**Kick-off: crop drone for granules and spray**

Contract spreading firms want a multirotor drone that spreads fertiliser and seed on ground too wet for tractors. They fly it daily in season and pay for their own repairs. We plan 200 a year.

**Work**
- Payload 47 kg of granules in a 60 L hopper, spread at 50 kg a minute or more.
- The same machine must later spray 12 L a minute from an exchange tank. That tank is another project; pumps and nozzles are ours and stay aboard.
- Supply 68.4 V. Six minutes in the air with a full load, with a fifth of the charge left.
- Empty mass with battery 48 kg, so that two people can lift it.

**Loads**
- Gusts and hard stops to 1.6 g, fully loaded.
- Landings at 2 g, fully loaded.
- A failed rotor must still allow a controlled descent.
- Nozzles hit crops and gateposts: 50 N sideways at the tip.

**Room**
- Ready to fly, inside a 3.7 m circle, the size of the customers' landing decks.
- Stowed on a truck bed 1.6 m square.
- Overall height under 1.1 m, for filling from bags by hand.
- 100 mm clear of the ground at the lowest point.

**Field life**
- Fertiliser dust, rain and a daily wash with a garden hose.
- Battery changed by one person in a minute. A damaged arm changed in 30 minutes with hex keys and spanners.

**Money and making**
- Works cost €9,000 a machine; tooling €150,000 in all.
- We are a machining and sheet-metal shop with four assemblers. We have no composites lay-up, and moulded parts are bought outside.

## Design

**1. What has to be lifted**

The brief allows 48 + 47 = 95 kg. My mass list comes to about 54.5 kg empty, so I size for 101.5 kg, or 996 N.

**2. Six rotors of 1,040 mm**

- Four rotors lose: with one dead, the machine cannot balance. Eight need two more motors, controllers and arms, which the cost aim won't carry.
- With six, I can throttle back the rotor opposite a dead one. Four then carry 249 N each, against about 307 N at 3,400 rpm.
- Hover takes 166 N a rotor. Ideal power is 1.48 kW, or about 2.0 kW at 74 % rotor efficiency. At 2,500 rpm that is 7.6 N m; the motor gives 9 N m rated and 18 N m peak.
- With motors and controllers a little over 82 % efficient, the six draw about 213 A, so 30 Ah × 0.8 / 213 A = 6.8 minutes. Propellers of 900 mm would give 5.9 minutes. At 1,200 mm, with the layout scaled to suit, the machine spans 3.8 m. Both miss the brief.

**3. A long frame, with battery and hopper in line**

- Two 60 × 25 × 2 box rails stand 282 mm apart, between 2 mm plates. The battery hangs between them at the front, the hopper behind it.
- A battery on top of the hopper would block filling. In line, the full hopper nearly balances the battery: 47 × 85 − 13.3 × 191 = 1,455 kg mm, or 14 mm off centre at take-off from these two alone.
- A hopper kept between the rails up to the same height holds about 55 L to the brim. So it widens to 410 mm above them and rests there on four rubber seats.

**4. Arms that fold past each other**

- The arms are bought 45 × 41 carbon tubes, since we have no lay-up. Where a side tube leaves its sleeve, bending at 1.6 g is 1.6 × 166 N × 657 mm / 2,781 mm³ = 63 MPa.
- The front arms fold back and the rear ones forward. At one height they would collide, so the rear hinges lean 15° and those arms pass underneath. Nose and tail arms fold sideways.
- A plain clip would leave play at the hinge. Instead an 8° wedge latch draws flat stop faces together, and a knob screw locks it. 2 N m on the knob draws them together with 3 kN.

**5. Propellers that fold and hold**

- Each blade is glass-filled nylon moulded over a 3 mm 7075 tang, because nylon creeps when warm and damp. The estimated pull at full speed is 5.1 kN. On 48 mm² beside the bush that is 106 MPa, where 7075-T6 yields at about 500 MPa. The notch at the bush, bending from lift and fatigue from daily starts aren't in that sum; I have to work them out before release.
- The shoulder screws sit in both hub and top strap, so the strap sets one blade's pull against the other's.

**6. Spreading without dust in the gears**

- A spinning disc beats a blower: it needs one motor and no air ducts. At 64 kg a minute, the flow I estimate for the open gate, a 250 mm disc at 1,250 rpm needs 1.07 kg/s × 0.125² × 131 = 2.2 N m.
- The same shaft drives the stirrer through two stages of 17 to 48 teeth. Its 3 N m costs 0.4 N m at the disc. The total of 2.6 N m stands against 2.7 N m rated.
- A rotary gate opens two 60° windows. Its servo stalls at 3.5 N m; 36 teeth to 54 make that 5.2 N m, against 3 N m needed. The 90° stroke takes 135° of the servo's 180°.
- The gears run greased in a closed keel under the floor. Lip seals and an O-ring keep granules out.

**7. Spray gear that stays aboard**

Two impeller pumps, rated 7 L a minute each at 3 bar, feed four centrifugal atomisers on lances under the side arms' pods. A 4 mm plate inside each of these pods takes a knock to the motor mount and saddle. Suction hoses are parked on plugs until the tank comes.

**8. Legs and ground clearance**

Apart from the skids, the disc motor is the lowest item, at 130 mm. The bent 28 × 1.5 skid tubes splay 7°. At 2 g each leg carries 498 N, 86 mm outside its socket, which tends to spread the skids; two crossbars tie them.

**9. Power and signals**

- One pack with a push button feeds an upright distribution board at each end. Copper bars serve the front board, two AWG4 cables through the right rail the rear one.
- Each arm has its own 80 A fuse and XT90 plug for about 35 A in hover. With a rotor dead it draws about 65 A, 8 % more than a 60 A fuse is rated for. The plugs bear 90 A in bursts, and the 5.3 mm² leads, even uncooled, warm by about 1 K a second: 30 K in half a minute, which their silicone stands. Power, signal leads and the side arms' hose run inside the tube, with slack at the hinge.
- The flight controller is fed from both ends.

**10. How the pieces are made**

- *Rails and nose beams:* sawn and milled 6061. Crush sleeves let bolts clamp the thin walls.
- *Plates:* laser-cut. Bulkheads and battery tray are bent from 5052.
- *Hinge brackets, sleeves, latches:* milled 6061. Castings would need seven tools, for 200 to 1,200 of each piece a year. One latch has threads for either hand.
- *Motor mounts and saddles:* one extruded section, sawn to two lengths.
- *Covers, belly pans, hood, lid:* thermoformed ASA with leaning walls. Injection tools of this size would eat the tooling budget.
- *Hopper:* rotationally moulded HDPE, 3 mm, with generous corners.
- *Pods, tees, spreader body, keel cover, disc, catch:* moulded PA6-GF30 with draft. One pod shell serves all six arms.
- *Lid hinges and terminal guard:* printed PA12, without tools.
- *Gears and shafts:* turned, teeth hobbed; stainless where granules reach.
- *Bought:* stators and magnet rings, controllers, battery, pumps, atomisers, servo, sensors, bearings, fasteners.

**11. Assembly and service**

1. Join rails, brackets and beams between floor plates and decks, with bulkheads and boards; add the battery tray.
2. Fit skids and crossbars.
3. Build each arm on the bench with motor and leads, and side arms with their lance; pin it on, latch it and plug it in.
4. Fit pumps and hoses, then pans and covers.
5. Lower the hopper, release its spring bolts, and clamp the spreader to the neck with a V-band.
6. Fit balanced propellers, then the battery.

To change an arm, open that end's belly pan, unplug power, signals and any hose, cut the cable tie, open the latch, take off the hinge pin's nut and draw the pin. A rear side arm's antenna lead also needs the rear cover off.

**12. Check against the brief**

| Target | Verdict |
|---|---|
| Payload 47 kg | To be tested; hover needs 7.6 of 9 N m |
| 60 L | To be tested; about 67 L to the brim |
| Empty mass 48 kg | **Missed**: about 54.5 kg, or 41 kg with the battery out |
| 68.4 V | Met, 18 cells × 3.8 V; fully charged, 18 × 4.35 = 78.3 V, and controllers, pumps and atomisers take 80 V |
| Six minutes | To be tested; 6.8 worked for the rotors alone |
| 50 kg a minute | To be tested; about 64 estimated |
| 12 L a minute | To be tested; pumps rated 14 |
| 1.6 g | **Missed**: the side-arm hinge holds 174 of the 257 N m it should, see below; motors need 12.2 of 18 N m |
| Failed rotor | **Missed**: at 249 N a rotor the side-arm hinge bears (249 − 22) N × 0.742 m = 168 N m, and holds 174 of the 1.5 × 168 = 252 N m it should, see below; the descent itself is still to be tested; 11.4 N m a motor is above rated, below peak, and draws about 65 A through an 80 A fuse, so the flight controller must land at once, within half a minute, a setting that isn't in the model yet |
| 2 g landing | To be tested by drop |
| 50 N at a nozzle | To be tested; a 3 mm backing plate might yield beside the lance's screws, at 278 MPa without help from the lance foot; at 4 mm it bears 278 × (3/4)² = 156 MPa |
| 3.7 m circle | Met, 3.33 m |
| 1.6 m square | To be tested; about 1.33 × 1.44 m |
| Height 1.1 m | Met at rest, 977 mm over the lid catch; the lid swings through 1.26 m as it opens |
| Ground clearance 100 mm | Met at rest on a firm deck, 130 mm; skids that sink into wet ground take from it |
| Fertiliser dust, rain, hose wash, battery and arm changes | To be tested |
| €9,000 and tooling | Not costed: bought parts, shop hours and tools, with moulds for nine injection-moulded pieces, are to be priced before release; six rotors, formed covers, shared pods and latches, and printed hinges serve it |

Weak spots:
- **Side-arm hinge.** At 1.6 g, 1.6 × (166 − 22) N × 0.742 m = 171 N m tries to open the faces. The latch's 3 kN and a like force at the pin, if it bears fully, resist with about 6 kN × 0.029 m = 174 N m. That is no real margin, and a worn pin takes it away: the latch alone holds at most 3 kN × 0.029 m = 87 N m. Taller stop faces and a stronger latch together must bring that to 1.5 × 171 = 257 N m, the usual margin in aircraft; I have to size them, see that the arms still fold past each other, and pull-test the hinge, and they add mass. The model that follows lacks this, and that holds up its release.
- **Disc motor.** It has only 0.1 N m in hand with the gate fully open, on estimated flow and stirrer load, and without the drag of seals and gears. These have to be measured; if they come to more than 2.7 N m, the gate must open less, as 50 kg a minute takes 1.7 + 0.4 = 2.1 N m, or a stronger motor must go in.
- **Mass.** Folding hinges and spray gear that always flies are part of the excess. I see no cheap way to lose 6.5 kg, so a question to the buyer: will 54.5 kg do, plus what the stronger hinges add, if two people lift the machine only with the battery out, at 41 kg?

design.py (build123d, millimetres) builds the pieces and their assembly, and ends with product, the parts list, where each made piece names the folder of its shop programs. Part 1 of 4:

FILE: design.py
"""Agricultural hexacopter: 60 L granule hopper with disc spreader, four atomiser lances, six folding arms."""
import math
from collections import defaultdict
from functools import cache

from build123d import *


CLEAR = {3: 3.4, 4: 4.5, 5: 5.5, 6: 6.6}
PITCH = {3: 0.5, 4: 0.7, 5: 0.8, 6: 1, 8: 1.25}
RIVET_NUT_D, RIVET_NUT_HEAD = 6, 0.5
SEAT_PLAY = 0.04  # outer rings are bonded with retaining compound

# Frame. Both ends are alike: sizes are those of the rear end, and the front is turned half round.
ARM_Z = 684
RAIL_W, RAIL_H, RAIL_WALL, RAIL_IN, RAIL_END = 25, 60, 2, 141, 389
RAIL_OUT, RAIL_X = RAIL_IN + RAIL_W, RAIL_IN + RAIL_W / 2
FRAME_LOW, FRAME_TOP = ARM_Z - RAIL_H / 2, ARM_Z + RAIL_H / 2
RAIL_BOLTS, NUT_FACE, KEY_HOLE = (340, 375), RAIL_OUT + RIVET_NUT_HEAD, 10
RAIL_PORT_Y, RAIL_PORT = 293, (62, 34)  # cable port in the inner wall
CRUSH_D, CRUSH_WALL, CRUSH_HOLE = 8, 1.2, 8.1  # sleeves round the bolts in box tube: bonded in one wall, they stop on the other
PLATE_T, BAY_Y = 2, 260
DECK_Z, FLOOR_Z = FRAME_TOP + PLATE_T, FRAME_LOW - PLATE_T
BEAM_Y, BEAM_ANGLE, BEAM_LENGTH, BEAM_BOLTS = 535, 29, 172, (32, 128)
FLOOR_WINDOW, EDGE_CLIP_X = (-132, 132, 274, 402), 68
DECK_HOLE_D, DECK_HOLES = 24, ((-100, 300), (100, 300))
BULKHEAD_T, BULKHEAD_LOW, BULKHEAD_FLANGE = 2, 556, 42
BULKHEAD_PORTS = ((120, 630, 14), (144, 597, 10), (148, 638, 10))  # x, z, d on both sides
SOCKET_NOTCH, SOCKET_SCREWS = (58, 658), [(x, z) for x in (-38, 38) for z in (668, 702)]

# Covers and belly pans: half outline at the foot of the wall, height.
FLANGE_OUTLINE = ((205, BAY_Y), (193, 440), (156, 508))
FLANGE_W, GASKET_T, GASKET_SQUEEZED, COVER_T = 13, 2, 1.4, 2
COVER_SCREWS = [(s * x, y) for s in (-1, 1) for x, y in ((195, 310), (142, 502))]
FRONT_COVER, FRONT_COVER_H = ((190, 273), (179, 436), (146, 495)), 71
REAR_COVER, REAR_COVER_H = ((170, 273), (170, 452), (146, 495)), 83
PAN, PAN_H = ((170, 200), (170, 452), (146, 495)), 89
PAN_SEAL_T, PAN_SEAL_W, PAN_START = 3, 13, BAY_Y + 2  # the pan's open end presses into foam on the bulkhead
PAN_DRAINS, DRAIN_D = ((-120, 285), (120, 285)), 2
BROW, BROW_CORNER = (-130, 130, 484, 496.6), 6.2  # the camera's window, from above

# Arm hinge: x along the arm from the stop faces, the pin on the -y side, the latch on the +y side.
SIDE_HINGE, SIDE_SWEEP, SIDE_ARM = (267, 437), 9, 742
END_HINGE, END_RISE, END_ARM = 580, 10, 465
FOLD, DROOP = 90, 15  # the rear hinges lean, so that their arms fold down under the front ones
ROOT_L, ROOT_W, ROOT_WALL, ROOT_BORE, BORE_EDGE, EAR_T, EAR_Y, EAR_H = 125, 56, 2.5, 41, 1.5, 12, 43, 28
ROOT_NECK, ROOT_NECK_D, HEAD_OUT = (-15, -3), 52, 18  # a leaning hinge stands further out, on a round neck
ROOT_SCREWS = [(x, y) for x in (-24, -115) for y in (-22, 22)]
ROOT_THREAD = 12
PIN_Y, PIN_D, KNUCKLE_R, KNUCKLE_H, KNUCKLE_FLAT, BUSH_D = -39, 10, 10, 34, -30.2, 12
FORK, PIN_STEP_D, PIN_HEAD_Z = (-18, 18.2), 14, 30.5  # the pin's step presses the knuckle onto the lower lug: 5 N m of friction keep a folded arm in place
SLEEVE_FLANGE, SLEEVE_L, SLEEVE_D, TUBE_START, SLEEVE_BOLT = 18, 85, 50, 10, 55
TUBE_D, TUBE_BORE, TUBE_PAST, GLUE_GAP = 45, 41, 45, 0.15
LATCH_Y, LATCH_Z, LATCH_W, LATCH_SLOT, LATCH_JAW, LATCH_BACK, LATCH_BEAK, LATCH_TOP, LATCH_HEEL = 37, 23, 36, 24.2, 7, 16, 57, 73, 8.5
WEDGE, WEDGE_Y, WEDGE_Z = 8, LATCH_Y - LATCH_JAW, (12, 38)  # ears and jaws taper: 2 N m on the knob draws the stop faces together with 3 kN
LOCK_M, LOCK_L, LOCK_X, LOCK_SEAT, LOCK_LEAN, LOCK_FACE, LOCK_LIFT, KNOB_D = 6, 25, -5, (33, 26.5), 35, 22, 6, 32  # the knob screw leans in the latch's beak and bears in a notch of the bracket
UNLOCKED = 360 * LOCK_LIFT / PITCH[LOCK_M]
BUNG_X, BUNDLE_D = 275, 12

# Motor pod: origin where the rotor's axis meets the arm's.
MOUNT_L, SADDLE_L, MOUNT_TOP, MOUNT_W, MOUNT_KEEL, MOUNT_RING = 48, 40, 28, 72, -44, 50.5
SADDLE_X, CLAMP_SCREWS, CLAMP_Z, CLAMP_SLIT, KEEL_Y, LOCATOR_X = -152, (-14, 14), -31, 2, -5, 18
MOTOR_SCREWS = [(s * 33 * math.sin(math.radians(22.5)), t * 33 * math.cos(math.radians(22.5))) for s in (-1, 1) for t in (-1, 1)]  # four M5 on a 66 circle
ESC_SCREW_Y, ESC_X, ESC_TOP, LEAD_PORT_X, HOSE_PORT_X = 30.5, (-184, -64), 54, -100, -208
ESC_SCREWS = [(SADDLE_X + x, s * ESC_SCREW_Y) for x in CLAMP_SCREWS for s in (-1, 1)]
POD_X, POD_TOP, POD_WALL = (-184, 50), 24, 1.8
BACKING_T, BACKING_W, BACKING_SCREWS, POD_BOSS = 4, 42, (-12, 12), 8.5  # a plate from keel to keel carries the lance
POD_LOW = MOUNT_KEEL - BACKING_T - POD_WALL
POD_ROWS = ((POD_LOW, 26, 6), (-24, 37, 1.5), (POD_TOP, 38.5, 0))  # z, half width, how far the ends stand in
LANCE_X, LANCE_SCREW_Y = {"front": -110, "rear": -52}, 16.5
LANCE_D, LANCE_WALL, LANCE_L, FOOT_D, FOOT_T, FOOT_BORE = 25, 1, 167, 42, 6, 16
ANTENNA_X, ANTENNA_L, ANTENNA_LEAN, COAX_PORT_X = 388, 200, 4, 342

# Motor, 104 across
MOTOR_D, STATOR_D, STATOR_BORE, STATOR_Z, SLOTS, MAGNETS = 104, 92, 38, (46, 70), 36, 42
BASE_D, BASE_FLANGE, BASE_TOP, BELL_DECK, BELL_TOP = 79, 36, 72, (78, 81), 84
SHAFT_D, SHAFT_SEAT, SHAFT_END, PILOT_D, PILOT_H = 15, 16, 37.2, 20, 3
MOTOR_BEARING, MOTOR_BEARING_Z = (15, 28, 7), (37, 65)
RETAINER_D, RETAINER_PCD, RETAINER_T, HUB_PCD, VENTS = 19, 8.5, 2.5, 30, 6

# Propeller
BLADE_BOLT, HUB_TOP, HUB_PAD, HUB_PAD_TOP, HUB_END_R, ROOT_T, EYE_R = 35, 93, (36, 42), 99, 15, 13, 16.5
BLADE_Z, STRAP_Z, STRAP_T, STRAP_WAIST = HUB_TOP + 1 + ROOT_T / 2, HUB_TOP + ROOT_T + 2, 4, 13
BLADE_SHANK, SHANK_L, SHANK_SEAT, BLADE_BUSH = 8, 25, 5.5, (8.04, 12, 12)  # the screw's plain shank bears in strap, bush and hub
TANG_T, TANG_R, TANG = 3, 14, ((0, -11), (36, -11, 20), (86, -0.5, 2), (86, 8, 2), (58, 11, 20), (0, 11))  # moulded into the root
TANG_KEYS, TANG_PIN = ((20, 0.5), (50, 2)), (34, 1)  # holes that the melt fills; the hole for the mould's stepped pins
BLADE = (  # from the bolt: leading edge y z, trailing edge y z, greatest thickness, thickness at the tail, camber
    (2, 12, 0, -12, 0, 11, 8, 0), (21, 16.6, 0, -16.2, 0, 11, 6, 0), (38, 17.5, 0.5, -18.5, -1.5, 10, 3.5, 0.3), (66, 22, 1.2, -32, -7, 7.5, 1.6, 1.4),
    (115, 30, 5.5, -52, -20, 6.3, 1.2, 2.8), (170, 31, 7, -53, -16, 6.2, 1.1, 3.4), (255, 27, 7, -46, -8, 5.6, 1, 3), (350, 21, 9, -36, 0, 4.5, 1, 2.3),
    (435, 14, 12, -26, 6.5, 3.1, 1, 1.5), (485, 5, 14, -18, 11.5, 1.9, 1, 0.7))
AEROFOIL = ((0, 0, 0), (0, 0, 0.37), (1 / 6, 2 / 3, 0.7), (1 / 2, 2, 0.52))  # poles of each face in chords, cambers and thicknesses: a round nose, thickest at 0.3 of the chord

# Landing gear
LEG_D, LEG_WALL, LEG_BEND, LEG_RAKE, LEG_SPLAY, LEG_Y = 28, 1.5, 70, 17, 7, 233
LEG_OFFSET, LEG_TOP, LEG_BOLTS, LEG_BLOCK = 20, 28, (-17, 17), (41, 33, 64)
BAR_D, BAR_WALL, BAR_Z, BAR_START = 18, 1, 237, 18
TEE_WALL, TEE_H, TEE_REACH, TEE_BOLT = 3.5, 48, 54, 38

# Hopper: z, half width, front, back, corner radius, length of the blend to either side.
SPREADER_Y, NECK_D, NECK_Z, SHOULDER_Z, HOPPER_TOP, MOUTH_Z, HOPPER_WALL = 25, 160, 336, 744, 940, 961, 3
HOPPER_FRONT, HOPPER_WAIST, MOUTH = -113, 138, (142, -88, 180, 28)
RIM_D, RIM_Z, RIM_KEY = 174, (331.5, 349), (8, 3.5, 2.5)  # neck and spreader end in rims that the band hooks over; a key takes the torque
NECK = (NECK_D / 2, SPREADER_Y - NECK_D / 2, SPREADER_Y + NECK_D / 2, NECK_D / 2 - 0.2)
RIM_SLOPE, BOLT_SOCKET = 20, (13, 14)
HOPPER = ((NECK_Z, *NECK, 0), (366, *NECK, 7), (420, 134, -100, 205, 66, 16), (474, HOPPER_WAIST, -106, 247, 68, 16), (SHOULDER_Z, HOPPER_WAIST, -106, 251, 68, 7),
          (SHOULDER_Z, 204, -106.3, 251.3, 62, 14), (803, 205, HOPPER_FRONT, 258, 62, 8), (826, 205, HOPPER_FRONT, 385, 62, 14), (902, 205, HOPPER_FRONT, 385, 62, 14),
          (HOPPER_TOP, 198, HOPPER_FRONT, 262, 58, 14), (HOPPER_TOP, *MOUTH, 5), (MOUTH_Z, *MOUTH, 0))
SCOOP, SCOOP_DEPTH = ((-30, 886), (26, 772), (150, 772), (420, 886)), 7
FLUTE_X, FLUTE_Z, FLUTE_R, FLUTE_DEPTH = 75, (400, 720), 16, 6  # two flutes stiffen the front wall
SEAT_W, SEAT_L, SEAT_Y = 20, 125, (-13, 153)
LID_T, LID_TOP, LID_RIM, LID_PLAY, LID_GASKET_T = 3, 968, 951, 2, 6
LID_PIN_Y, LID_PIN_Z, CLAW_X, CLAW_W, CLAW_GAP, CLAW_SCREW_Z, LID_SCREW_Y, LID_OPEN = -121, 958, 100, 74, 52, 920, -72, 212.3
CLAW_SCREWS, KNUCKLE_SCREWS = (-18, 18), (-14, 14)
CATCH_D, CATCH_H, CATCH_TOP, CATCH_REACH, CATCH_FLOOR, LID_CATCH_Y = 22, 27.7, 36, 45, 4, 198

# Battery and its tray
BATTERY = (-122, 122, -252, -130, 477, 772)
TRAY_T, TRAY_W, TRAY_BACK, TRAY_LIP, TRAY_FLANGE, TRAY_BOLT_Y, TRAY_SCREW = 1.5, 256, -113, 600, 36, -136, (112, 585)
GUIDE_X, GUIDE_Z, GUIDE_SCREWS = 85, (495, 762), (510, 605, 700)  # T-rails hold the pack all round, and take it in before it reaches the socket
GUIDE_WEB, GUIDE_HEAD, GUIDE_TAPER, GUIDE_PLAY = (10, 20), (20, 28), (6, 30), 0.3  # width and reach; lead-in a side and its length
BOLT_D, BOLT_X, BOLT_Z, BOLT_THROW, BOLT_SCREWS, BOLT_FOOT = 8, RAIL_IN, FRAME_TOP + 11, 14, (-14, 14), 3  # spring bolts on the rails
BOLTS_Y = {"battery": -191, "hopper": 70}

# Spreader: origin on its axis
FLOOR_TOP, SKIRT_D, HOOD_Z, KEEL_LOW, KEEL_SPLIT, KEEL_ROOF, KEEL_R, KEEL_ENDS = 334, 164, 316, 282, 322, 327, 27, (-26, 50.5)
OUTLET_R, OUTLET_ANGLE, GATE_D, GATE_T, GATE_Z, GATE_SCREW_R = (35, 69), 60, 146.6, 1.2, 334.3, 13.3
MODULE, PINION, WHEEL, GATE_TEETH, SERVO_TEETH, BACKLASH, FACE = 0.8, 17, 48, 54, 36, 0.1, 6
LAY_Y, SERVO_Y = -MODULE * (PINION + WHEEL) / 2, MODULE * (GATE_TEETH + SERVO_TEETH) / 2
GATE_GEAR_Z, GATE_HUB_TOP, TOP_BEARING_Z, LOW_BEARING_Z, WHEEL_H, WHEEL_SCREW_Z = 320.8, 348.5, 339, 282.5, 14.5, 10
SMALL_BEARING, TINY_BEARING, JOURNAL_R, SERVO_FACE = (8, 16, 5), (4, 9, 4), 3.99, 5
GATE_BORE, GATE_JOURNAL = 34, 33.92
GATE_SEAL, SEAL_GROOVE, GROOVE_D = (31, 1.5), (328.5, 330.5), 31.35  # O-ring, squeezed 12 %, that keeps dust out of the keel
STIRRER_SEAL, INPUT_SEAL, INPUT_SEAL_Z = (10, 16, 4), (8, 14, 4), 276  # lip seals, where the shafts leave the gears' room
STIRRER_Z, STIRRER_SCREW, STIRRER_T, STIRRER_W, STIRRER_FLAT, STIRRER_WING, STIRRER_RISE = 359, 4.5, 2, 14, 40, 50, 55
SERVO_TOP, SERVO_TAB_Z, SERVO_SCREWS, HORN_Z = 317, 299, (-14, 34), GATE_GEAR_Z + 1
KEEL_SCREWS = [(s * 29, y) for s in (-1, 1) for y in (-41, 64)]
HOOD_SCREWS = [(s * 77.5 * math.cos(math.radians(50)), t * 77.5 * math.sin(math.radians(50))) for s in (-1, 1) for t in (-1, 1)]
HOOD, HOOD_RIM, HOOD_T, HOOD_HOLE = ((88, HOOD_Z), (132, 294), (143, 272)), 163, 2.6, 140
STIRRUP_T, STIRRUP_W, STIRRUP_Z, STIRRUP_LEG, STIRRUP_SCREW = 3, 36, 230, 134, (9, 153)
DISC_D, DISC_Z, DISC_T, VANES, VANE_H, DISC_PCD = 250, 243, 2.5, 6, 14, 32
DISC_MOTOR_D, DISC_MOTOR_L, DISC_MOTOR_SCREWS = 70, 100, [(x, y) for x in (-10, 10) for y in (-26, 26)]
COUPLING_Z, COUPLING_SCREWS, COUPLING_SPLIT = (238, 274), (252, 267), 259

# Boards and units
VOLTS, ARM_AMPS, SPREADER_AMPS, BOARD_CORNER = 68.4, 34, 6.3, 3
POWER_BOARD, POWER_BOARD_Z, POWER_BOARD_SCREWS, TERMINALS = (190, 74, 2), 608, [(x, y) for x in (-88, 88) for y in (-30, 30)] + [(0, 12)], ((16, 27), (-16, 27))
HUB_BOARD, HUB_BOARD_Y, HUB_BOARD_SCREWS = (120, 52, 1.6), 318, [(x, y) for x in (-55, 55) for y in (-21, 21)]
POST_Y, BAR_POST_Z, LINK_POSTS, BUS_BAR = 280, 668, ((16, 686), (-16, 703)), (16, 3)
LUG_LEAN, LUG_WAY, GUARD_T, GUARD_H, GUARD_LOW = 20, 19, 2, 22, 6  # the link's rear lugs lean apart, each in its own channel
LINK_CLAMP, LINK_D = (122, 312), 17
UNIT_Y, UNIT_SCREW_X, CAMERA_SCREWS = 412, 30, ((-70, 478), (70, 478))
GNSS_AT, GNSS_SCREW_Y = ((122, 419), (-122, 419)), 15  # both on the front deck, where they share the open sky
RADAR_Y, RADAR_SCREW_X, HOSE_TEE = 428, 35, (-36, 372)
PUMP_X, PUMP_Y, PUMP_Z, PUMP_SCREWS, PUMP_SCREW_Z = NUT_FACE + 2, (110, 225), 597, (135, 160), 668
PARK_Y, OUTLET_Y, OUTLET_X, OUTLET_Z, OUTLET_SCREWS, OUTLET_SCREW_Z = 108, -15, 220, 712, (-9, 9), PUMP_SCREW_Z
RAIL_CLIPS, HOPPER_CLIPS, CLIP_Y = (60, 215), (600, 520), 35
CHANNEL = ((CLIP_Y - 15, 492), (CLIP_Y + 23, 492), (CLIP_Y + 23, 650), (CLIP_Y - 15, 650))  # sinks the lead and its clips, so that they pass the rail

X, Y, Z = Vector(1, 0, 0), Vector(0, 1, 0), Vector(0, 0, 1)
FROM_FACE = (Align.CENTER, Align.CENTER, Align.MIN)
CUT = Mode.SUBTRACT


def sin(degrees):
    return math.sin(math.radians(degrees))


def cos(degrees):
    return math.cos(math.radians(degrees))


def tan(degrees):
    return math.tan(math.radians(degrees))


def circle_of(d, count, start=0):
    return [(d / 2 * cos(start + 360 * k / count), d / 2 * sin(start + 360 * k / count)) for k in range(count)]


def both_sides(half):
    return [*half, *[(-x, y) for x, y in reversed(half)]]


def facing(at, way):
    return Location(Plane(Vector(at), z_dir=way))


def point(frame, *at):
    return (frame * Pos(*at)).position


def heading(frame, way):
    return point(frame, *way) - frame.position


# Features

def boss(d, at, way, length, mode=Mode.ADD):
    with Locations(*[facing(p, way) for p in (at if isinstance(at, list) else [at])]):
        Cylinder(d / 2, length, align=FROM_FACE, mode=mode)


def hole(d, at, way, depth):
    boss(d, at, way, depth, CUT)


def drilled(d, at, way, depth):
    """A blind hole that ends in the point of a 140 degree drill."""
    hole(d, at, way, depth)
    with Locations(*[facing(Vector(p) + way * depth, way) for p in (at if isinstance(at, list) else [at])]):
        Cone(d / 2, 0, d / 2 * tan(20), align=FROM_FACE, mode=CUT)


def lead_in(d, at, way, width=0.5):
    """The chamfer at the mouth of a hole."""
    with Locations(*[facing(p, way) for p in (at if isinstance(at, list) else [at])]):
        Cone(d / 2 + width, d / 2, width, align=FROM_FACE, mode=CUT)


def tapped(m, at, way, depth):
    """A blind thread; its core hole goes two pitches deeper."""
    hole(m, at, way, depth)
    drilled(round(m - PITCH[m], 1), at, way, depth + 2 * PITCH[m])


def block(x0, x1, y0, y1, z0, z1, r=0, mode=Mode.ADD):
    with BuildSketch(Plane.XY.offset(z0)) as plan:
        with Locations(((x0 + x1) / 2, (y0 + y1) / 2)):
            RectangleRounded(abs(x1 - x0), abs(y1 - y0), r) if r else Rectangle(abs(x1 - x0), abs(y1 - y0))
    extrude(plan.sketch, z1 - z0, mode=mode)


def outline(corners, plane=Plane.XY, r=0):
    """A closed sketch through corners; a third number rounds that corner."""
    with BuildSketch(plane) as drawn:
        with BuildLine():
            Polyline(*[c[:2] for c in corners], close=True)
        make_face()
        for c in corners:
            if radius := c[2] if len(c) > 2 else r:
                fillet(drawn.vertices().sort_by_distance((*c[:2], 0))[0], radius)
    return drawn.sketch


def turned(half_section, mode=Mode.ADD):
    revolve(outline(half_section, Plane.XZ), Axis.Z, mode=mode)


def round_piece(half_section):
    with BuildPart() as piece:
        turned(half_section)
    return piece.part


def ring(bore, d, height):
    return round_piece([(bore / 2, 0), (d / 2, 0), (d / 2, height), (bore / 2, height)])


def hexagon(flats, plane):
    with BuildSketch(plane) as drawn:
        RegularPolygon(flats / 2, 6, major_radius=False)
    return drawn.sketch


def sectors(radii, angle, count, corner, z, start=0):
    """Windows between two radii, evenly spaced."""
    with BuildSketch(Plane.XY.offset(z)) as windows:
        for k in range(count):
            middle = start + 360 * k / count
            Polygon(*[(r * cos(middle + a), r * sin(middle + a)) for r, a in ((1, -angle / 2), (3 * radii[1], -angle / 2), (3 * radii[1], angle / 2), (1, angle / 2))], align=None)
        Circle(radii[1], mode=Mode.INTERSECT)
        Circle(radii[0], mode=CUT)
        fillet(windows.vertices(), corner)
    return windows.sketch


def gear(teeth, z):
    """Involute teeth, 20 degrees."""
    pitch = MODULE * teeth / 2
    base, root, tip = pitch * cos(20), pitch - 1.25 * MODULE, pitch + MODULE
    foot = max(base, root)

    def spot(r, k, side):
        roll = math.acos(min(base / r, 1))
        half = (math.pi * MODULE / 2 - BACKLASH) / 2 / pitch + tan(20) - math.radians(20) - math.tan(roll) + roll
        return r * math.cos(2 * math.pi * k / teeth + side * half), r * math.sin(2 * math.pi * k / teeth + side * half), z

    edges = []
    for k in range(teeth):
        for side in (-1, 1):
            edges.append(Edge.make_three_point_arc(*[spot(r, k, side) for r in (foot, pitch, tip)]))
            if root < base:
                edges.append(Edge.make_line(spot(root, k, side), spot(foot, k, side)))
        edges += [Edge.make_line(spot(tip, k, -1), spot(tip, k, 1)), Edge.make_line(spot(root, k, 1), spot(root, k + 1, -1))]
    return Face(Wire.combine(edges)[0])


# Standard parts

def make_cap_screw(m, length):
    head, key = {3: (5.5, 2.5), 4: (7, 3), 5: (8.5, 4), 6: (10, 5)}[m]
    with BuildPart() as screw:
        turned([(0, -length), (m / 2, -length), (m / 2, 0), (head / 2, 0), (head / 2, m), (0, m)])
        extrude(hexagon(key, Plane.XY.offset(m)), -0.55 * m, mode=CUT)
    return screw.part


def make_button_screw(m, length):
    head, key = {3: (5.7, 2), 4: (7.6, 2.5), 5: (9.5, 3), 6: (10.5, 4)}[m]
    with BuildPart() as screw:
        turned([(0, -length), (m / 2, -length), (m / 2, 0), (head / 2, 0), (0.46 * head, 0.22 * m), (0.24 * head, 0.55 * m), (0, 0.55 * m)])
        extrude(hexagon(key, Plane.XY.offset(0.55 * m)), -0.35 * m, mode=CUT)
    return screw.part


def make_tapping_screw(d, length):
    with BuildPart() as screw:
        turned([(0, -length), (0.1 * d, -length), (d / 2, 0.8 * d - length), (d / 2, 0), (0.95 * d, 0), (0.95 * d, 0.48 * d), (0.62 * d, 0.83 * d), (0, 0.83 * d)])
        with Locations(Pos(0, 0, 0.83 * d), Pos(0, 0, 0.83 * d) * Rot(0, 0, 90)):
            Box(d, 0.22 * d, d, mode=CUT)
    return screw.part


def make_set_screw(m, length):
    with BuildPart() as screw:
        turned([(0, -length), (0.38 * m, -length), (m / 2, 0.12 * m - length), (m / 2, 0), (0, 0)])
        extrude(hexagon(m / 2, Plane.XY), -0.39 * length, mode=CUT)
    return screw.part


def make_lock_nut(m):
    flats, body, top = {3: (5.5, 2.4, 4), 4: (7, 3.2, 5), 5: (8, 4.7, 6.2), 6: (10, 5.2, 7), 8: (13, 6.8, 9.2)}[m]
    with BuildPart() as nut:
        extrude(hexagon(flats, Plane.XY), body)
        turned([(0, body), (0.47 * flats, body), (0.4 * flats, top), (0, top)])
        hole(m, (0, 0, 0), Z, top)
    return nut.part


def make_clinch_nut():
    return round_piece([(2, -0.9), (2.7, -0.9), (2.7, 0), (3.95, 0), (3.95, 2), (2, 2)])


def make_rivet_nut():
    return round_piece([(2, -10), (RIVET_NUT_D / 2, -10), (RIVET_NUT_D / 2, 0), (5, 0), (5, RIVET_NUT_HEAD), (2, RIVET_NUT_HEAD)])


def make_inner_ring(size):
    bore, d, width = size
    return ring(bore, bore + 0.32 * (d - bore), width)


def make_outer_ring(size):
    bore, d, width = size
    return ring(bore + 0.32 * (d - bore) + 0.1, d, width)


def make_grommet(d, bore):
    """For a hole d in sheet of 2."""
    return round_piece([(bore / 2, -1.5), (d / 2 + 1.5, -1.5), (d / 2 + 1.5, 0), (d / 2, 0), (d / 2, 2), (d / 2 + 1.5, 2), (d / 2 + 1.5, 3.5), (bore / 2, 3.5)])


def make_port_grommet():
    with BuildPart() as grommet:
        for grow, half, mode in ((2, RAIL_WALL / 2 + 1, Mode.ADD), (3, RAIL_WALL / 2, CUT), (0, RAIL_WALL / 2, Mode.ADD), (-1.5, RAIL_WALL, CUT)):
            with BuildSketch(Plane.YZ):
                RectangleRounded(RAIL_PORT[0] + 2 * grow, RAIL_PORT[1] + 2 * grow, 10 + grow)
            extrude(amount=half, both=True, mode=mode)
    return grommet.part


# Frame

ENDS = {"front": Rot(0, 0, 180), "rear": Location()}
SIDE_ROOT = Pos(*SIDE_HINGE, 0) * Rot(0, 0, SIDE_SWEEP)
NOSE_BEAM = Pos(ROOT_W / 2 + 0.3, BEAM_Y, 0) * Rot(0, 0, -BEAM_ANGLE)
LEG_BOLTS_AT = [(LEG_Y - t * sin(LEG_RAKE), t * cos(LEG_RAKE)) for t in LEG_BOLTS]
TRAY_BOLTS_AT = [(TRAY_BOLT_Y, t) for t in LEG_BOLTS]


def plan(frame, x, y):
    return tuple(point(frame, x, y, 0))[:2]


PLATE_SCREWS = both_sides([plan(SIDE_ROOT, *p) for p in ROOT_SCREWS]) + [(y, END_HINGE + x) for x, y in ROOT_SCREWS]
PLATE_BOLTS = both_sides([(RAIL_X, y) for y in RAIL_BOLTS] + [plan(NOSE_BEAM, t, 0) for t in BEAM_BOLTS])


def rail_nuts(side):
    """Rivet nuts in one rail: where, and the way in."""
    outer = [(y, PUMP_SCREW_Z) for y in (*PUMP_SCREWS, PARK_Y)]
    catch = [((0, y + t, RAIL_H / 2), -Z) for y in BOLTS_Y.values() for t in BOLT_SCREWS]
    if side < 0:
        return [((-RAIL_W / 2, y, z - ARM_Z), X) for y, z in outer] + catch
    outer += [(OUTLET_Y + t, OUTLET_SCREW_Z) for t in OUTLET_SCREWS]
    return [((RAIL_W / 2, y, z - ARM_Z), -X) for y, z in outer] + catch + [((4, y, -RAIL_H / 2), Z) for y in RAIL_CLIPS]


def rail_sleeves(side):
    """Where the crush sleeves go in, and the way."""
    return [((0, e * y, RAIL_H / 2), -Z) for e in (-1, 1) for y in RAIL_BOLTS] + [((side * RAIL_W / 2, y, z), X * -side) for y, z in both_sides(LEG_BOLTS_AT)]


def box_section(plane):
    with BuildSketch(plane) as section:
        Rectangle(RAIL_W, RAIL_H)
        Rectangle(RAIL_W - 2 * RAIL_WALL, RAIL_H - 2 * RAIL_WALL, mode=CUT)
    return section.sketch


def make_rail(side):
    with BuildPart() as rail:
        extrude(box_section(Plane.XZ), RAIL_END, both=True)
        with BuildSketch(Plane.YZ):
            with Locations((RAIL_PORT_Y, 0), (-RAIL_PORT_Y, 0)):
                RectangleRounded(*RAIL_PORT, 10)
        extrude(amount=-side * RAIL_W, mode=CUT)
        hole(CLEAR[5], [(0, e * y, RAIL_H / 2) for e in (-1, 1) for y in RAIL_BOLTS], -Z, RAIL_H)
        hole(CLEAR[5], [(RAIL_W / 2, y, z) for y, z in both_sides(LEG_BOLTS_AT) + TRAY_BOLTS_AT], -X, RAIL_W)
        hole(KEY_HOLE, [(side * RAIL_W / 2, y, z) for y, z in TRAY_BOLTS_AT], X * -side, RAIL_WALL)
        for at, way in rail_sleeves(side):
            hole(CRUSH_HOLE, at, way, RAIL_WALL)
        for at, way in rail_nuts(side):
            hole(RIVET_NUT_D, at, way, RAIL_WALL)
    return rail.part


BEAM_MITRES = (BEAM_ANGLE, 90 - BEAM_ANGLE - SIDE_SWEEP)


def make_nose_beam():
    near, far = [RAIL_W * tan(a) for a in BEAM_MITRES]
    with BuildPart() as beam:
        extrude(box_section(Plane.YZ), 2 * BEAM_LENGTH, both=True)
        extrude(outline([(near, -RAIL_W), (BEAM_LENGTH - far, -RAIL_W), (BEAM_LENGTH + far, RAIL_W), (-near, RAIL_W)]), RAIL_H, both=True, mode=Mode.INTERSECT)
        hole(CLEAR[5], [(t, 0, RAIL_H / 2) for t in BEAM_BOLTS], -Z, RAIL_H)
        hole(CRUSH_HOLE, [(t, 0, RAIL_H / 2) for t in BEAM_BOLTS], -Z, RAIL_WALL)
    return beam.part


def make_crush_sleeve(across):
    return ring(CRUSH_D - 2 * CRUSH_WALL, CRUSH_D, across - RAIL_WALL)


def plate_outline():
    ear = [plan(SIDE_ROOT, x, y) for x, y in ((-76, -28), (-16, -28), (-16, 28), (-76, 28))]
    half = [FLANGE_OUTLINE[0], *ear, FLANGE_OUTLINE[2], (103, FLANGE_OUTLINE[2][1]), (ROOT_W / 2, 550), (ROOT_W / 2, END_HINGE - 16)]
    return outline(both_sides(half), r=4)


def frame_plate(holes):
    extrude(plate_outline(), PLATE_T, dir=Z)
    for d, spots in ((CLEAR[6], PLATE_SCREWS), (CLEAR[5], PLATE_BOLTS), (5.4, COVER_SCREWS), *holes):
        hole(d, [(*p, 0) for p in spots], Z, PLATE_T)


UNIT_SCREWS = [(s * UNIT_SCREW_X, UNIT_Y - 18) for s in (-1, 1)]
GNSS_SCREWS = [(x, y + s * GNSS_SCREW_Y) for x, y in GNSS_AT for s in (-1, 1)]


def make_deck():
    with BuildPart() as deck:
        frame_plate([(DECK_HOLE_D, DECK_HOLES), (4.2, [(x, HUB_BOARD_Y + y) for x, y in HUB_BOARD_SCREWS]), (CLEAR[3], [*UNIT_SCREWS, *GNSS_SCREWS, *CAMERA_SCREWS, HOSE_TEE]),
                     (CLEAR[4], both_sides([LINK_CLAMP]))])
    return deck.part


def make_floor_plate():
    with BuildPart() as floor:
        frame_plate([(CLEAR[4], [(s * RADAR_SCREW_X, RADAR_Y) for s in (-1, 1)])])
        block(*FLOOR_WINDOW, 0, PLATE_T, 14, CUT)
        for s in (-1, 1):  # lightening
            block(s * 52, s * 105, 428, 484, 0, PLATE_T, 12, CUT)
    return floor.part


def folded(path, thickness, radius, plane):
    """The edge view of bent sheet: path is its middle line, radius the inside of each bend."""
    with BuildSketch(plane) as edge:
        with BuildLine() as middle:
            FilletPolyline(*path, radius=radius + thickness / 2)
        trace(middle.edges(), thickness)
    return edge.sketch


APRON = [(158, BULKHEAD_LOW, 19), (176, FLOOR_Z, 2)]


def bulkhead_outline(half_width):
    """Upright; the apron closes the belly pan."""
    half = [*APRON, (RAIL_IN - 8, FLOOR_Z, 1.5), (RAIL_IN - 8, FRAME_LOW + 2, 1.5), (half_width, FRAME_LOW + 2), (half_width, FRAME_TOP),
            (SOCKET_NOTCH[0] / 2, FRAME_TOP), (SOCKET_NOTCH[0] / 2, SOCKET_NOTCH[1], 2)]
    return half + [(-c[0], *c[1:]) for c in reversed(half)]


BULKHEAD_HOLES = [(s * x, z, d) for s in (-1, 1) for x, z, d in (*BULKHEAD_PORTS, (*TRAY_SCREW, CLEAR[5]))] + [(x, z, CLEAR[4]) for x, z in SOCKET_SCREWS] + [(x, POWER_BOARD_Z + y, 7.1) for x, y in POWER_BOARD_SCREWS]


def make_bulkhead():
    side, face = RAIL_IN - BULKHEAD_T / 2, -BULKHEAD_T / 2
    with BuildPart() as bulkhead:
        extrude(outline(bulkhead_outline(RAIL_IN - 2 * BULKHEAD_T), Plane.XZ), BULKHEAD_T, dir=-Y)
        for s in (-1, 1):
            extrude(folded([(s * 100, face), (s * side, face), (s * side, -BULKHEAD_FLANGE)], BULKHEAD_T, BULKHEAD_T, Plane.XY.offset(FRAME_TOP)), RAIL_H - 2, dir=-Z)
        for x, z, d in BULKHEAD_HOLES:
            hole(d, (x, 0, z), -Y, BULKHEAD_T)
        hole(CLEAR[5], [(-RAIL_IN, y - BAY_Y, ARM_Z + z) for y, z in LEG_BOLTS_AT], X, 2 * RAIL_IN)
    return bulkhead.part


TRAY_FRONT, TRAY_FLOOR = BULKHEAD_T - BAY_Y, BATTERY[4]
TRAY_WINDOW, TRAY_DRAIN = (120, 170, 600), (180, 76)  # width, height, z of its middle; width, length


def make_battery_tray():
    t = TRAY_T / 2
    with BuildPart() as tray:
        extrude(folded([(TRAY_FRONT + t, TRAY_LIP), (TRAY_FRONT + t, TRAY_FLOOR - t), (TRAY_BACK - t, TRAY_FLOOR - t), (TRAY_BACK - t, FRAME_TOP)], TRAY_T, TRAY_T, Plane.YZ), TRAY_W / 2, both=True)
        wings = both_sides([(RAIL_IN - t, TRAY_BACK - TRAY_FLANGE), (RAIL_IN - t, TRAY_BACK - t)])
        extrude(folded(wings, TRAY_T, TRAY_T, Plane.XY.offset(FRAME_TOP)), RAIL_H, dir=-Z)
        with BuildSketch(Plane.XZ.offset(-TRAY_BACK)):
            with Locations((0, TRAY_WINDOW[2])):
                RectangleRounded(*TRAY_WINDOW[:2], 15)
        extrude(amount=TRAY_T, mode=CUT)
        with BuildSketch(Plane.XY.offset(TRAY_FLOOR)):
            with Locations((0, (TRAY_FRONT + TRAY_BACK) / 2)):
                RectangleRounded(*TRAY_DRAIN, 15)
        extrude(amount=-TRAY_T, mode=CUT)
        hole(CLEAR[5], [(-RAIL_IN, y, ARM_Z + z) for y, z in TRAY_BOLTS_AT], X, 2 * RAIL_IN)
        hole(CLEAR[5], [(s * TRAY_SCREW[0], TRAY_FRONT, TRAY_SCREW[1]) for s in (-1, 1)], Y, TRAY_T)
        hole(CLEAR[4], [(s * GUIDE_X, TRAY_BACK, z) for s in (-1, 1) for z in GUIDE_SCREWS], -Y, TRAY_T)
    return tray.part


def guide_views():
    """From the front and from the side."""
    (low, top), (width, reach), (lead, length) = GUIDE_Z, GUIDE_HEAD, GUIDE_TAPER
    front = outline(both_sides([(width / 2, low), (width / 2, top - length), (width / 2 - lead, top)]), Plane.XZ)
    return front, outline([(0, low), (0, top), (lead - reach, top), (-reach, top - length), (-reach, low)], Plane.YZ)


def make_battery_guide():
    front, side = guide_views()
    with BuildPart() as guide:
        extrude(front, GUIDE_HEAD[1], dir=-Y)
        extrude(side, GUIDE_HEAD[0], both=True, mode=Mode.INTERSECT)
        for s in (-1, 1):
            block(s * GUIDE_WEB[0] / 2, s * GUIDE_HEAD[0], -GUIDE_WEB[1], 0, *GUIDE_Z, mode=CUT)
        tapped(4, [(0, 0, z) for z in GUIDE_SCREWS], -Y, 16)
    return guide.part


def make_spring_bolt():
    """Origin on the rail's inner edge, at the pin's height; x points outward."""
    foot = FRAME_TOP + RIVET_NUT_HEAD - BOLT_Z
    with BuildPart() as body:
        block(0, RAIL_W, -19, 19, foot, foot + BOLT_FOOT, 4)
        block(0, 34, -8, 8, foot, 8, 2)
        hole(BOLT_D + 0.1, (0, 0, 0), X, 34)
        hole(CLEAR[4], [(RAIL_W / 2, t, foot) for t in BOLT_SCREWS], Z, BOLT_FOOT)
    return body.part


def make_bolt_pin():
    r = BOLT_D / 2
    with BuildPart() as pin:
        revolve(outline([(-BOLT_THROW, 0), (-BOLT_THROW, r, 2), (34, r), (34, 6), (44, 6), (46, 10), (52, 10, 2), (52, 0)]), Axis.X)
    return pin.part


OUTLET_BRACKET = (32, OUTLET_X + 16 - NUT_FACE, OUTLET_Z - OUTLET_SCREW_Z + 8)  # width, reach, drop


def make_outlet_bracket():
    width, reach, drop = OUTLET_BRACKET
    with BuildPart() as bracket:
        extrude(folded([(1, -drop), (1, -1), (reach, -1)], 2, 2, Plane.XZ), width / 2, both=True)
        hole(16.2, (OUTLET_X - NUT_FACE, 0, 0), -Z, 2)  # M12 panel socket, M16 thread
        hole(CLEAR[4], [(0, t, OUTLET_SCREW_Z - OUTLET_Z) for t in OUTLET_SCREWS], X, 2)
    return bracket.part


def seat_section():
    with BuildSketch(Plane.XZ) as section:
        RectangleRounded(SEAT_W, SHOULDER_Z - FRAME_TOP, 2)
        with Locations((0, -6.75), (0, 6.75)):
            RectangleRounded(SEAT_W - 7, 10.5, 2, mode=CUT)
    return section.sketch


def make_hopper_seat():
    with BuildPart() as seat:
        extrude(seat_section(), SEAT_L / 2, both=True)
    return seat.part


# Covers

def bonnet(half, height, lean, facets, radius, inset):
    """The crowned body of a formed cover, its faces moved in by inset."""
    corners = [Vector(*c, COVER_T) for c in both_sides(half)]
    walls = [(a, (b - a).normalized().cross(Z) * cos(angle) + Z * sin(angle)) for a, b, angle in zip(corners, corners[1:] + corners[:1], lean)]
    with BuildPart() as body:
        block(-300, 300, 100, 600, -20, height - inset)
        for at, normal in walls + [(Vector(at), Vector(normal).normalized()) for at, normal in facets]:
            split(bisect_by=Plane(at - normal * inset, z_dir=normal), keep=Keep.BOTTOM)
        fillet([e for e in body.edges() if e.center().Z > -19], radius - inset)
    return body.part


@cache
def front_bonnet(inset):
    brow = [((0, 375, FRONT_COVER_H), (0, sin(9), cos(9)))]
    return bonnet(FRONT_COVER, FRONT_COVER_H, (6, 6, 22, 6, 6, 6), brow, 9, inset)


@cache
def rear_bonnet(inset):
    brow = [((0, 415, REAR_COVER_H), (0, sin(32), cos(32)))]
    return bonnet(REAR_COVER, REAR_COVER_H, (6, 6, 8, 6, 6, 8), brow, 9, inset)


@cache
def pan_bonnet(inset):
    return bonnet(PAN, PAN_H, (11, 14, 20, 14, 11, 11), [], 14, inset)


def formed_cover(outside, inside, start=BAY_Y):
    """Wall and screw flange."""
    extrude(outline(both_sides(FLANGE_OUTLINE), r=4), COVER_T, dir=Z)
    add(outside)
    add(inside, mode=CUT)
    block(-300, 300, start, 600, 0, 200, mode=Mode.INTERSECT)
    hole(CLEAR[4], [(*p, 0) for p in COVER_SCREWS], Z, COVER_T)


def make_front_cover():
    shapes = front_bonnet(0), front_bonnet(COVER_T)
    with BuildPart() as cover:
        formed_cover(*shapes)
        block(*BROW, 0, FRONT_COVER_H, BROW_CORNER, CUT)
    return cover.part


def make_rear_cover():
    shapes = rear_bonnet(0), rear_bonnet(COVER_T)
    with BuildPart() as cover:
        formed_cover(*shapes)
    return cover.part


def make_belly_pan():
    shapes = pan_bonnet(0), pan_bonnet(COVER_T)
    with BuildPart() as pan:
        formed_cover(*shapes, PAN_START)
        hole(DRAIN_D, [(x, y, PAN_H) for x, y in PAN_DRAINS], -Z, 5)
    return pan.part


def make_pan_seal():
    (x0, z0, r), (x1, z1, _) = APRON
    with BuildPart() as seal:
        extrude(outline([*APRON, *[(-x, z, r) for x, z, r in APRON[::-1]]]), PAN_SEAL_T, dir=Z)
        inner = [(x0 - PAN_SEAL_W + 2, z0 + PAN_SEAL_W, r - PAN_SEAL_W), (x1 - PAN_SEAL_W, z1, 0)]
        extrude(outline([*inner, *[(-x, z, r) for x, z, r in inner[::-1]]]), PAN_SEAL_T, dir=Z, mode=CUT)
    return seal.part


def make_bay_gasket():
    (x0, y0), (x1, y1), (x2, y2) = FLANGE_OUTLINE
    with BuildPart() as gasket:
        extrude(outline(both_sides(FLANGE_OUTLINE), r=4), GASKET_T, dir=Z)
        extrude(outline(both_sides([(x0 - 16, y0 + 10), (x1 - 14, y1 - 4), (x2 - 9, y2 - FLANGE_W)]), r=4), GASKET_T, dir=Z, mode=CUT)
        hole(CLEAR[4], [(*p, 0) for p in COVER_SCREWS], Z, GASKET_T)
    return gasket.part


# Arm hinge

def ear_back(y):
    return EAR_T - (y - WEDGE_Y) * tan(WEDGE)


def ear_corners(s):
    """s is -1 on the bracket, 1 on the sleeve."""
    return [(0, EAR_Y), (s * ear_back(EAR_Y), EAR_Y), (s * ear_back(ROOT_W / 2), ROOT_W / 2)]


LOCK_WAY = Z * cos(LOCK_LEAN) - Y * sin(LOCK_LEAN)


def from_seat(along, across=0, origin=(0, 0)):
    """y and z, from the knob screw's tip: along its axis, and outward across it."""
    return (LOCK_SEAT[0] - origin[0] - along * sin(LOCK_LEAN) + across * cos(LOCK_LEAN), LOCK_SEAT[1] - origin[1] + along * cos(LOCK_LEAN) + across * sin(LOCK_LEAN))


def on_latch(along, across=0):
    return from_seat(along, across, (LATCH_Y, -LATCH_Z))


def lock_notch():
    return outline([from_seat(0, 14), from_seat(16, 14), from_seat(16, -6), (*from_seat(0, -6), 3.2)], Plane.YZ)


def root_outline():
    side = ROOT_W / 2
    with BuildSketch() as shape:
        add(outline([*ear_corners(-1), (-ROOT_L, side, 4), (-ROOT_L, -side, 4), (-25, -side, 11), (-KNUCKLE_R / 2, PIN_Y - KNUCKLE_R * cos(30)),
                     (KNUCKLE_R * sin(44), PIN_Y + KNUCKLE_R * cos(44)), (KNUCKLE_R * tan(22), PIN_Y + KNUCKLE_R), (0, PIN_Y + KNUCKLE_R)]))
        with Locations((0, PIN_Y)):
            Circle(KNUCKLE_R)
    return shape.sketch


def root_window():
    """Open top and bottom; the corners stay for the screws."""
    wide, narrow = ROOT_W / 2 - ROOT_WALL, 16
    half = [(narrow, -18, 6.5), (narrow, -30, 2.5), (wide, -30, 6.5), (wide, -109, 6.5), (narrow, -109, 2.5), (narrow, 4 - ROOT_L, 6.5)]
    return outline([(x, y, r) for y, x, r in half] + [(x, -y, r) for y, x, r in reversed(half)])


def head_place(droop):
    return Pos(HEAD_OUT if droop else 0, 0, 0) * Rot(droop, 0, 0)


@cache
def root_blank():
    """Fork, stop face and ear, on a solid body."""
    with BuildPart() as blank:
        extrude(root_outline(), RAIL_H / 2, both=True)
        fillet(blank.edges().filter_by(Axis.X).group_by(Axis.Y)[-1], 8)
        block(-45, 15, -60, -ROOT_W / 2, *FORK, mode=CUT)
        hole(PIN_D, (0, PIN_Y, 0), -Z, RAIL_H)
        hole(PIN_STEP_D, (0, PIN_Y, 0), Z, RAIL_H)
        lead_in(PIN_STEP_D, (0, PIN_Y, RAIL_H / 2), -Z)
        hole(5.2, (0, LATCH_Y, -LATCH_Z), -X, EAR_T)
        extrude(lock_notch(), -2 * LOCK_X, dir=-X, mode=CUT)
    return blank.part


def make_root_bracket(side=1, droop=0):
    """side -1 is the mirror image."""
    blank = root_blank()
    head = head_place(droop) * split(blank, Plane.YZ.offset(ROOT_NECK[1] - HEAD_OUT))
    with BuildPart() as bracket:
        add(blank)
        if droop:
            split(bisect_by=Plane.YZ.offset(ROOT_NECK[0]), keep=Keep.BOTTOM)
            split(bisect_by=Plane.XZ.offset(ROOT_W / 2), keep=Keep.BOTTOM)
            boss(ROOT_NECK_D, (ROOT_NECK[0], 0, 0), X, ROOT_NECK[1] - ROOT_NECK[0])
            add(head)
        extrude(root_window(), RAIL_H / 2, both=True, mode=CUT)
        hole(ROOT_BORE, (-ROOT_L, 0, 0), X, ROOT_L + HEAD_OUT)
        lead_in(ROOT_BORE, head_place(droop).position, -X, BORE_EDGE)
        for s in (-1, 1):
            tapped(6, [(x, y, s * RAIL_H / 2) for x, y in ROOT_SCREWS], Z * -s, ROOT_THREAD)
        if side < 0:
            mirror(about=Plane.XZ, mode=Mode.REPLACE)
    return bracket.part


def knuckle_outline():
    """Its square heel meets the bracket's side when the arm is folded."""
    heel = -PIN_Y - ROOT_W / 2
    return outline([(0, -ROOT_W / 2), (0, KNUCKLE_FLAT), (-6.2, KNUCKLE_FLAT), (-9.7, PIN_Y + 4.5), (-heel, PIN_Y - 1), (-heel, PIN_Y - 13, 1), (KNUCKLE_R, PIN_Y - 13, 9), (KNUCKLE_R, -ROOT_W / 2)])


def make_sleeve(rise):
    tube = Rot(0, -rise, 0)
    along, side = heading(tube, X), ROOT_W / 2
    with BuildPart() as sleeve:
        block(0, 30, -side, side, -RAIL_H / 2, RAIL_H / 2)
        split(bisect_by=Plane(along * SLEEVE_FLANGE, z_dir=along), keep=Keep.BOTTOM)
        boss(SLEEVE_D, along * SLEEVE_FLANGE, along, SLEEVE_L - SLEEVE_FLANGE)
        extrude(outline([*ear_corners(1), (0, side)]), EAR_H / 2, both=True)
        extrude(knuckle_outline(), KNUCKLE_H / 2, both=True)
        hole(TUBE_D + 2 * GLUE_GAP, along * TUBE_START, along, SLEEVE_L)
        hole(ROOT_BORE, along * -10, along, SLEEVE_L)
        with Locations(facing(along * (SLEEVE_L - 0.6), along)):
            Cone(TUBE_D / 2 + GLUE_GAP, TUBE_D / 2 + GLUE_GAP + 0.6, 0.6, align=FROM_FACE, mode=CUT)
        hole(BUSH_D, (0, PIN_Y, RAIL_H / 2), -Z, RAIL_H)
        with Locations(*[facing((0, PIN_Y, s * (KNUCKLE_H / 2 - 0.5)), Z * s) for s in (-1, 1)]):
            Cone(BUSH_D / 2, BUSH_D / 2 + 0.5, 0.5, align=FROM_FACE, mode=CUT)
        lead_in(ROOT_BORE, (0, 0, 0), X, BORE_EDGE)
        hole(5, point(tube, SLEEVE_BOLT, -30, 0), Y, 60)
    return sleeve.part


def latch_outline():
    back = [(-LATCH_JAW, -LATCH_HEEL, 7.5), (12, -LATCH_HEEL, 2), (LATCH_BACK, LATCH_Z, 6), (LATCH_BACK, 45, 6), (8, LATCH_TOP, 5)]
    beak = [(*on_latch(LOCK_FACE, 9.5), 3), (*on_latch(LOCK_FACE, -7), 3), (-17, LATCH_BEAK, 2), (-LATCH_JAW, LATCH_BEAK, 4.2)]
    return outline(back + beak, Plane.YZ)


LOCK_THREADS = [(x, *on_latch(LOCK_FACE)) for x in (LOCK_X, -LOCK_X)]


def latch_rooms():
    """Below and above the wedge: round the pivot, and under the beak."""
    rooms = [outline(both_sides([(LATCH_SLOT / 2, z) for z in span]), Plane.XZ.offset(-LATCH_JAW), 4.2) for span in ((-20, WEDGE_Z[0]), (WEDGE_Z[1], LATCH_BEAK))]
    return rooms[0] + rooms[1]


def make_latch():
    """It has a thread for the knob screw on each side, to suit either hand."""
    with BuildPart() as latch:
        extrude(latch_outline(), LATCH_W / 2, both=True)
        extrude(outline(both_sides([(ear_back(LATCH_Y + y), y) for y in (-2 * LATCH_JAW, LATCH_JAW)])), WEDGE_Z[1] + 5, dir=Z, mode=CUT)
        extrude(latch_rooms(), 30, dir=-Y, mode=CUT)
        hole(5.1, (-LATCH_W / 2, 0, 0), X, LATCH_W)
        hole(LOCK_M, LOCK_THREADS, -LOCK_WAY, 16)
    return latch.part


def make_thumb_screw():
    """With a star knob and a flat thrust point."""
    with BuildPart() as screw:
        turned([(0, -LOCK_L), (2.25, -LOCK_L), (LOCK_M / 2, 0.75 - LOCK_L), (LOCK_M / 2, 0), (6, 0), (6, 6), (KNOB_D / 2, 9), (KNOB_D / 2, 17, 2), (0, 17)])
        hole(12, [(x, y, 0) for x, y in circle_of(KNOB_D + 5, 6)], Z, 20)
    return screw.part


PIN_STEP = FORK[0] + KNUCKLE_H + 2 - PIN_HEAD_Z
HINGE_PIN = [(0, -73), (3.2, -73), (4, -72.2), (4, -61.5), (3.1, -61.5), (3.1, -59), (4.48, -59), (4.98, -58.5), (4.98, PIN_STEP), (6.68, PIN_STEP), (6.98, PIN_STEP + 0.3), (6.98, 0), (8.5, 0), (8.5, 3), (8, 3.5), (0, 3.5)]
PIN_FLATS = 15


def make_hinge_pin():
    with BuildPart() as pin:
        turned(HINGE_PIN)
        for s in (-1, 1):
            block(-10, 10, s * PIN_FLATS / 2, s * 10, 0, 4, mode=CUT)
    return pin.part


def make_hinge_bush():
    return round_piece([(5.02, -14), (BUSH_D / 2 + 0.03, -14), (BUSH_D / 2 + 0.03, 0), (9, 0), (9, 1), (5.02, 1)])

def make_blind_rivet():
    return round_piece([(0, -6), (2.5, -6), (2.5, 0), (4.75, 0), (3, 1.3), (1, 1.3), (1, -1), (0, -1)])


def tube_length(arm, droop=0):
    return arm + TUBE_PAST - point(head_place(droop), TUBE_START, 0, 0).X


def make_arm_tube(length, hose=False, antenna=False, droop=0):
    head = head_place(droop)
    with BuildPart() as tube:
        boss(TUBE_D, point(head, TUBE_START, 0, 0), X, tube_length(length, droop))
        hole(TUBE_BORE, (0, 0, 0), X, length + TUBE_PAST)
        hole(5, point(head, SLEEVE_BOLT, -30, 0), heading(head, Y), 60)
        hole(5.1, (length + LOCATOR_X, 0, 0), Z, 30)
        block(length + LEAD_PORT_X - 28, length + LEAD_PORT_X + 28, -9, 9, 0, 30, 8.9, CUT)
        if hose:
            block(length + HOSE_PORT_X - 16, length + HOSE_PORT_X + 16, -5, 5, -30, 0, 4.9, CUT)
        if antenna:
            hole(12, (COAX_PORT_X, 0, 0), -Z, 30)
    return tube.part


def make_cable_bung():
    return ring(BUNDLE_D, TUBE_BORE + 2, 8)


# Motor pod

def mount_section():
    """Extruded: a ring, the table above it, two clamp ears below; the longer ear carries the pod."""
    with BuildSketch(Plane.YZ) as section:
        Circle(MOUNT_RING / 2)
        add(outline(both_sides([(15, 15), (15, POD_TOP), (MOUNT_W / 2, POD_TOP), (MOUNT_W / 2, MOUNT_TOP)]), r=1))
        add(outline([(-9, -20), (-9, MOUNT_KEEL), (-CLAMP_SLIT / 2, MOUNT_KEEL), (-CLAMP_SLIT / 2, -37, 0), (5, -37), (5, -20)], r=0.5))
        Circle(TUBE_D / 2, mode=CUT)
    return section.sketch


def clamp(length, clamp_screws):
    extrude(mount_section(), length / 2, both=True)
    block(-length, length, -CLAMP_SLIT / 2, CLAMP_SLIT / 2, MOUNT_KEEL, 0, mode=CUT)
    hole(CLEAR[4], [(x, 0, CLAMP_Z) for x in clamp_screws], Y, 6)
    hole(4, [(x, 0, CLAMP_Z) for x in clamp_screws], -Y, 10)
    tapped(4, [(x, KEEL_Y, MOUNT_KEEL) for x in (0, *BACKING_SCREWS)], Z, 7)


def make_motor_mount():
    with BuildPart() as mount:
        clamp(MOUNT_L, CLAMP_SCREWS)
        hole(CLEAR[5], [(x, y, POD_TOP) for x, y in MOTOR_SCREWS], Z, 5)
        hole(5, (LOCATOR_X, 0, 0), Z, MOUNT_TOP)
    return mount.part


def make_saddle():
    with BuildPart() as saddle:
        clamp(SADDLE_L, (0,))
        hole(CLEAR[4], [(x - SADDLE_X, y, POD_TOP) for x, y in ESC_SCREWS], Z, 5)
    return saddle.part


@cache
def pod_hull(inset):
    with BuildPart() as hull:
        for z, half, short in POD_ROWS:
            with BuildSketch(Plane.XY.offset(z + inset * (z == POD_LOW))):
                with Locations((sum(POD_X) / 2, 0)):
                    RectangleRounded(POD_X[1] - POD_X[0] - 2 * (short + inset), 2 * (half - inset), 11 - inset)
        loft(ruled=True)
        fillet(hull.edges().group_by(Axis.Z)[0], 4 - inset)
    return hull.part


def pod_notch():
    r = TUBE_D / 2 + 0.4
    with BuildSketch(Plane.YZ) as notch:
        Circle(r)
        add(outline(both_sides([(r * cos(3), -r * sin(3)), (r / cos(3) + 30 * tan(3), 30)])))
    return notch.sketch


POD_SCREWS = [(x, KEEL_Y) for x in (0, SADDLE_X)]
PLATE_TO_KEEL = [(x + t, y) for x, y in POD_SCREWS for t in BACKING_SCREWS]
LANCE_SCREWS = [(x, s * LANCE_SCREW_Y) for x in LANCE_X.values() for s in (-1, 1)]
LANCE_WAYS = [(x, 0) for x in LANCE_X.values()]


def make_pod_shell():
    outside, inside = pod_hull(0), pod_hull(POD_WALL)
    with BuildPart() as shell:
        add(outside)
        add(inside, mode=CUT)
        extrude(pod_notch(), 200, both=True, mode=CUT)
        posts(POD_BOSS, level(POD_SCREWS, MOUNT_KEEL), POD_LOW + POD_WALL)
        for d, spots in ((CLEAR[4], POD_SCREWS + LANCE_SCREWS), (8.5, PLATE_TO_KEEL), (FOOT_BORE, LANCE_WAYS)):
            hole(d, level(spots, POD_LOW), Z, POD_WALL + BACKING_T)
    return shell.part


def make_speed_controller():
    x0, x1 = ESC_X
    with BuildPart() as case:
        extrude(outline([(x0, MOUNT_TOP), (x1 - 18, MOUNT_TOP), (x1 - 18, 41), (x1, 41), (x1 - 12, ESC_TOP, 6), (x0 + 8, ESC_TOP, 6), (x0, 44)], Plane.XZ), MOUNT_W / 2, both=True)
        with Locations(((x0 + x1) / 2, 0, ESC_TOP)):
            with GridLocations(1, 7, 1, 9):
                Box(x1 - x0, 4, 14, mode=CUT)
        hole(4, [(x, y, MOUNT_TOP) for x, y in ESC_SCREWS], Z, 8)
    return case.part


def make_arm_lamp():
    return round_piece([(0, -12), (TUBE_BORE / 2 - 0.05, -12), (TUBE_BORE / 2 - 0.05, 0), (TUBE_D / 2, 0), (TUBE_D / 2, 14, 8), (0, 14)])


SPIGOT_R = LANCE_D / 2 - LANCE_WALL - 0.1
LANCE_FOOT = [(FOOT_BORE / 2, -26), (SPIGOT_R - 0.8, -26), (SPIGOT_R, -25.2), (SPIGOT_R, -FOOT_T), (FOOT_D / 2 - 1, -FOOT_T), (FOOT_D / 2, 1 - FOOT_T), (FOOT_D / 2, 0), (FOOT_BORE / 2, 0)]


def make_lance_foot():
    with BuildPart() as foot:
        turned(LANCE_FOOT)
        hole(4, [(0, s * LANCE_SCREW_Y, 0) for s in (-1, 1)], -Z, FOOT_T)
    return foot.part


def make_backing_plate():
    """Inside the pod's floor: it takes a knock on the lance to the motor mount and the saddle"""
    with BuildPart() as plate:
        block(SADDLE_X - SADDLE_L / 2, SADDLE_L / 2, -BACKING_W / 2, BACKING_W / 2, 0, BACKING_T, 16)
        for d, spots in ((CLEAR[4], PLATE_TO_KEEL + LANCE_SCREWS), (POD_BOSS + 0.5, POD_SCREWS), (12, LANCE_WAYS)):
            hole(d, level(spots, 0), Z, BACKING_T)
    return plate.part


ATOMISER_SCREW_Z = 9


def make_lance():
    with BuildPart() as lance:
        boss(LANCE_D, (0, 0, 0), Z, LANCE_L)
        hole(LANCE_D - 2 * LANCE_WALL, (0, 0, 0), Z, LANCE_L)
        hole(CLEAR[3], (0, -LANCE_D, ATOMISER_SCREW_Z), Y, 2 * LANCE_D)
    return lance.part


ATOMISER_INLET, ATOMISER_DISC_Z, VALVE_L, VALVE_STEM = (-21, 0, 2), -154, 28, 12


def make_atomiser():
    with BuildPart() as body:
        turned([(0, -142), (2.55, -142), (2.55, -152), (21, -152), (22, -150), (22, -98), (27, -96), (27, -62), (25, -61), (25, -57), (28, -56), (28, -50), (25, -48), (19, -4), (14, 0), (SPIGOT_R, 0), (SPIGOT_R, 18), (0, 18)])
        boss(10, ATOMISER_INLET, -Z, 50)
        hole(6, ATOMISER_INLET, -Z, VALVE_STEM)
        for s in (-1, 1):
            hole(3, (0, s * 4, ATOMISER_SCREW_Z), Y * s, 10)
    return body.part


def make_drip_valve():
    """It opens at 0.3 bar, five times the head of a full tank, so the spray stops with the pumps."""
    return round_piece([(2, -VALVE_STEM), (3, -VALVE_STEM), (3, 0), (5, 0), (6.5, 2), (6.5, VALVE_L - 6), (5, VALVE_L - 4), (5, VALVE_L), (2, VALVE_L)])


def make_atomiser_disc():
    with BuildPart() as disc:
        turned([(0, -19), (6, -18), (9, -11), (33, -9), (33, -7), (8, -6), (8, 0), (2.5, 0), (2.5, 11.9), (0, 11.9)])
        with Locations((0, 0, -6)):
            with PolarLocations(26, 12):
                Box(13, 1.2, 4)
    return disc.part
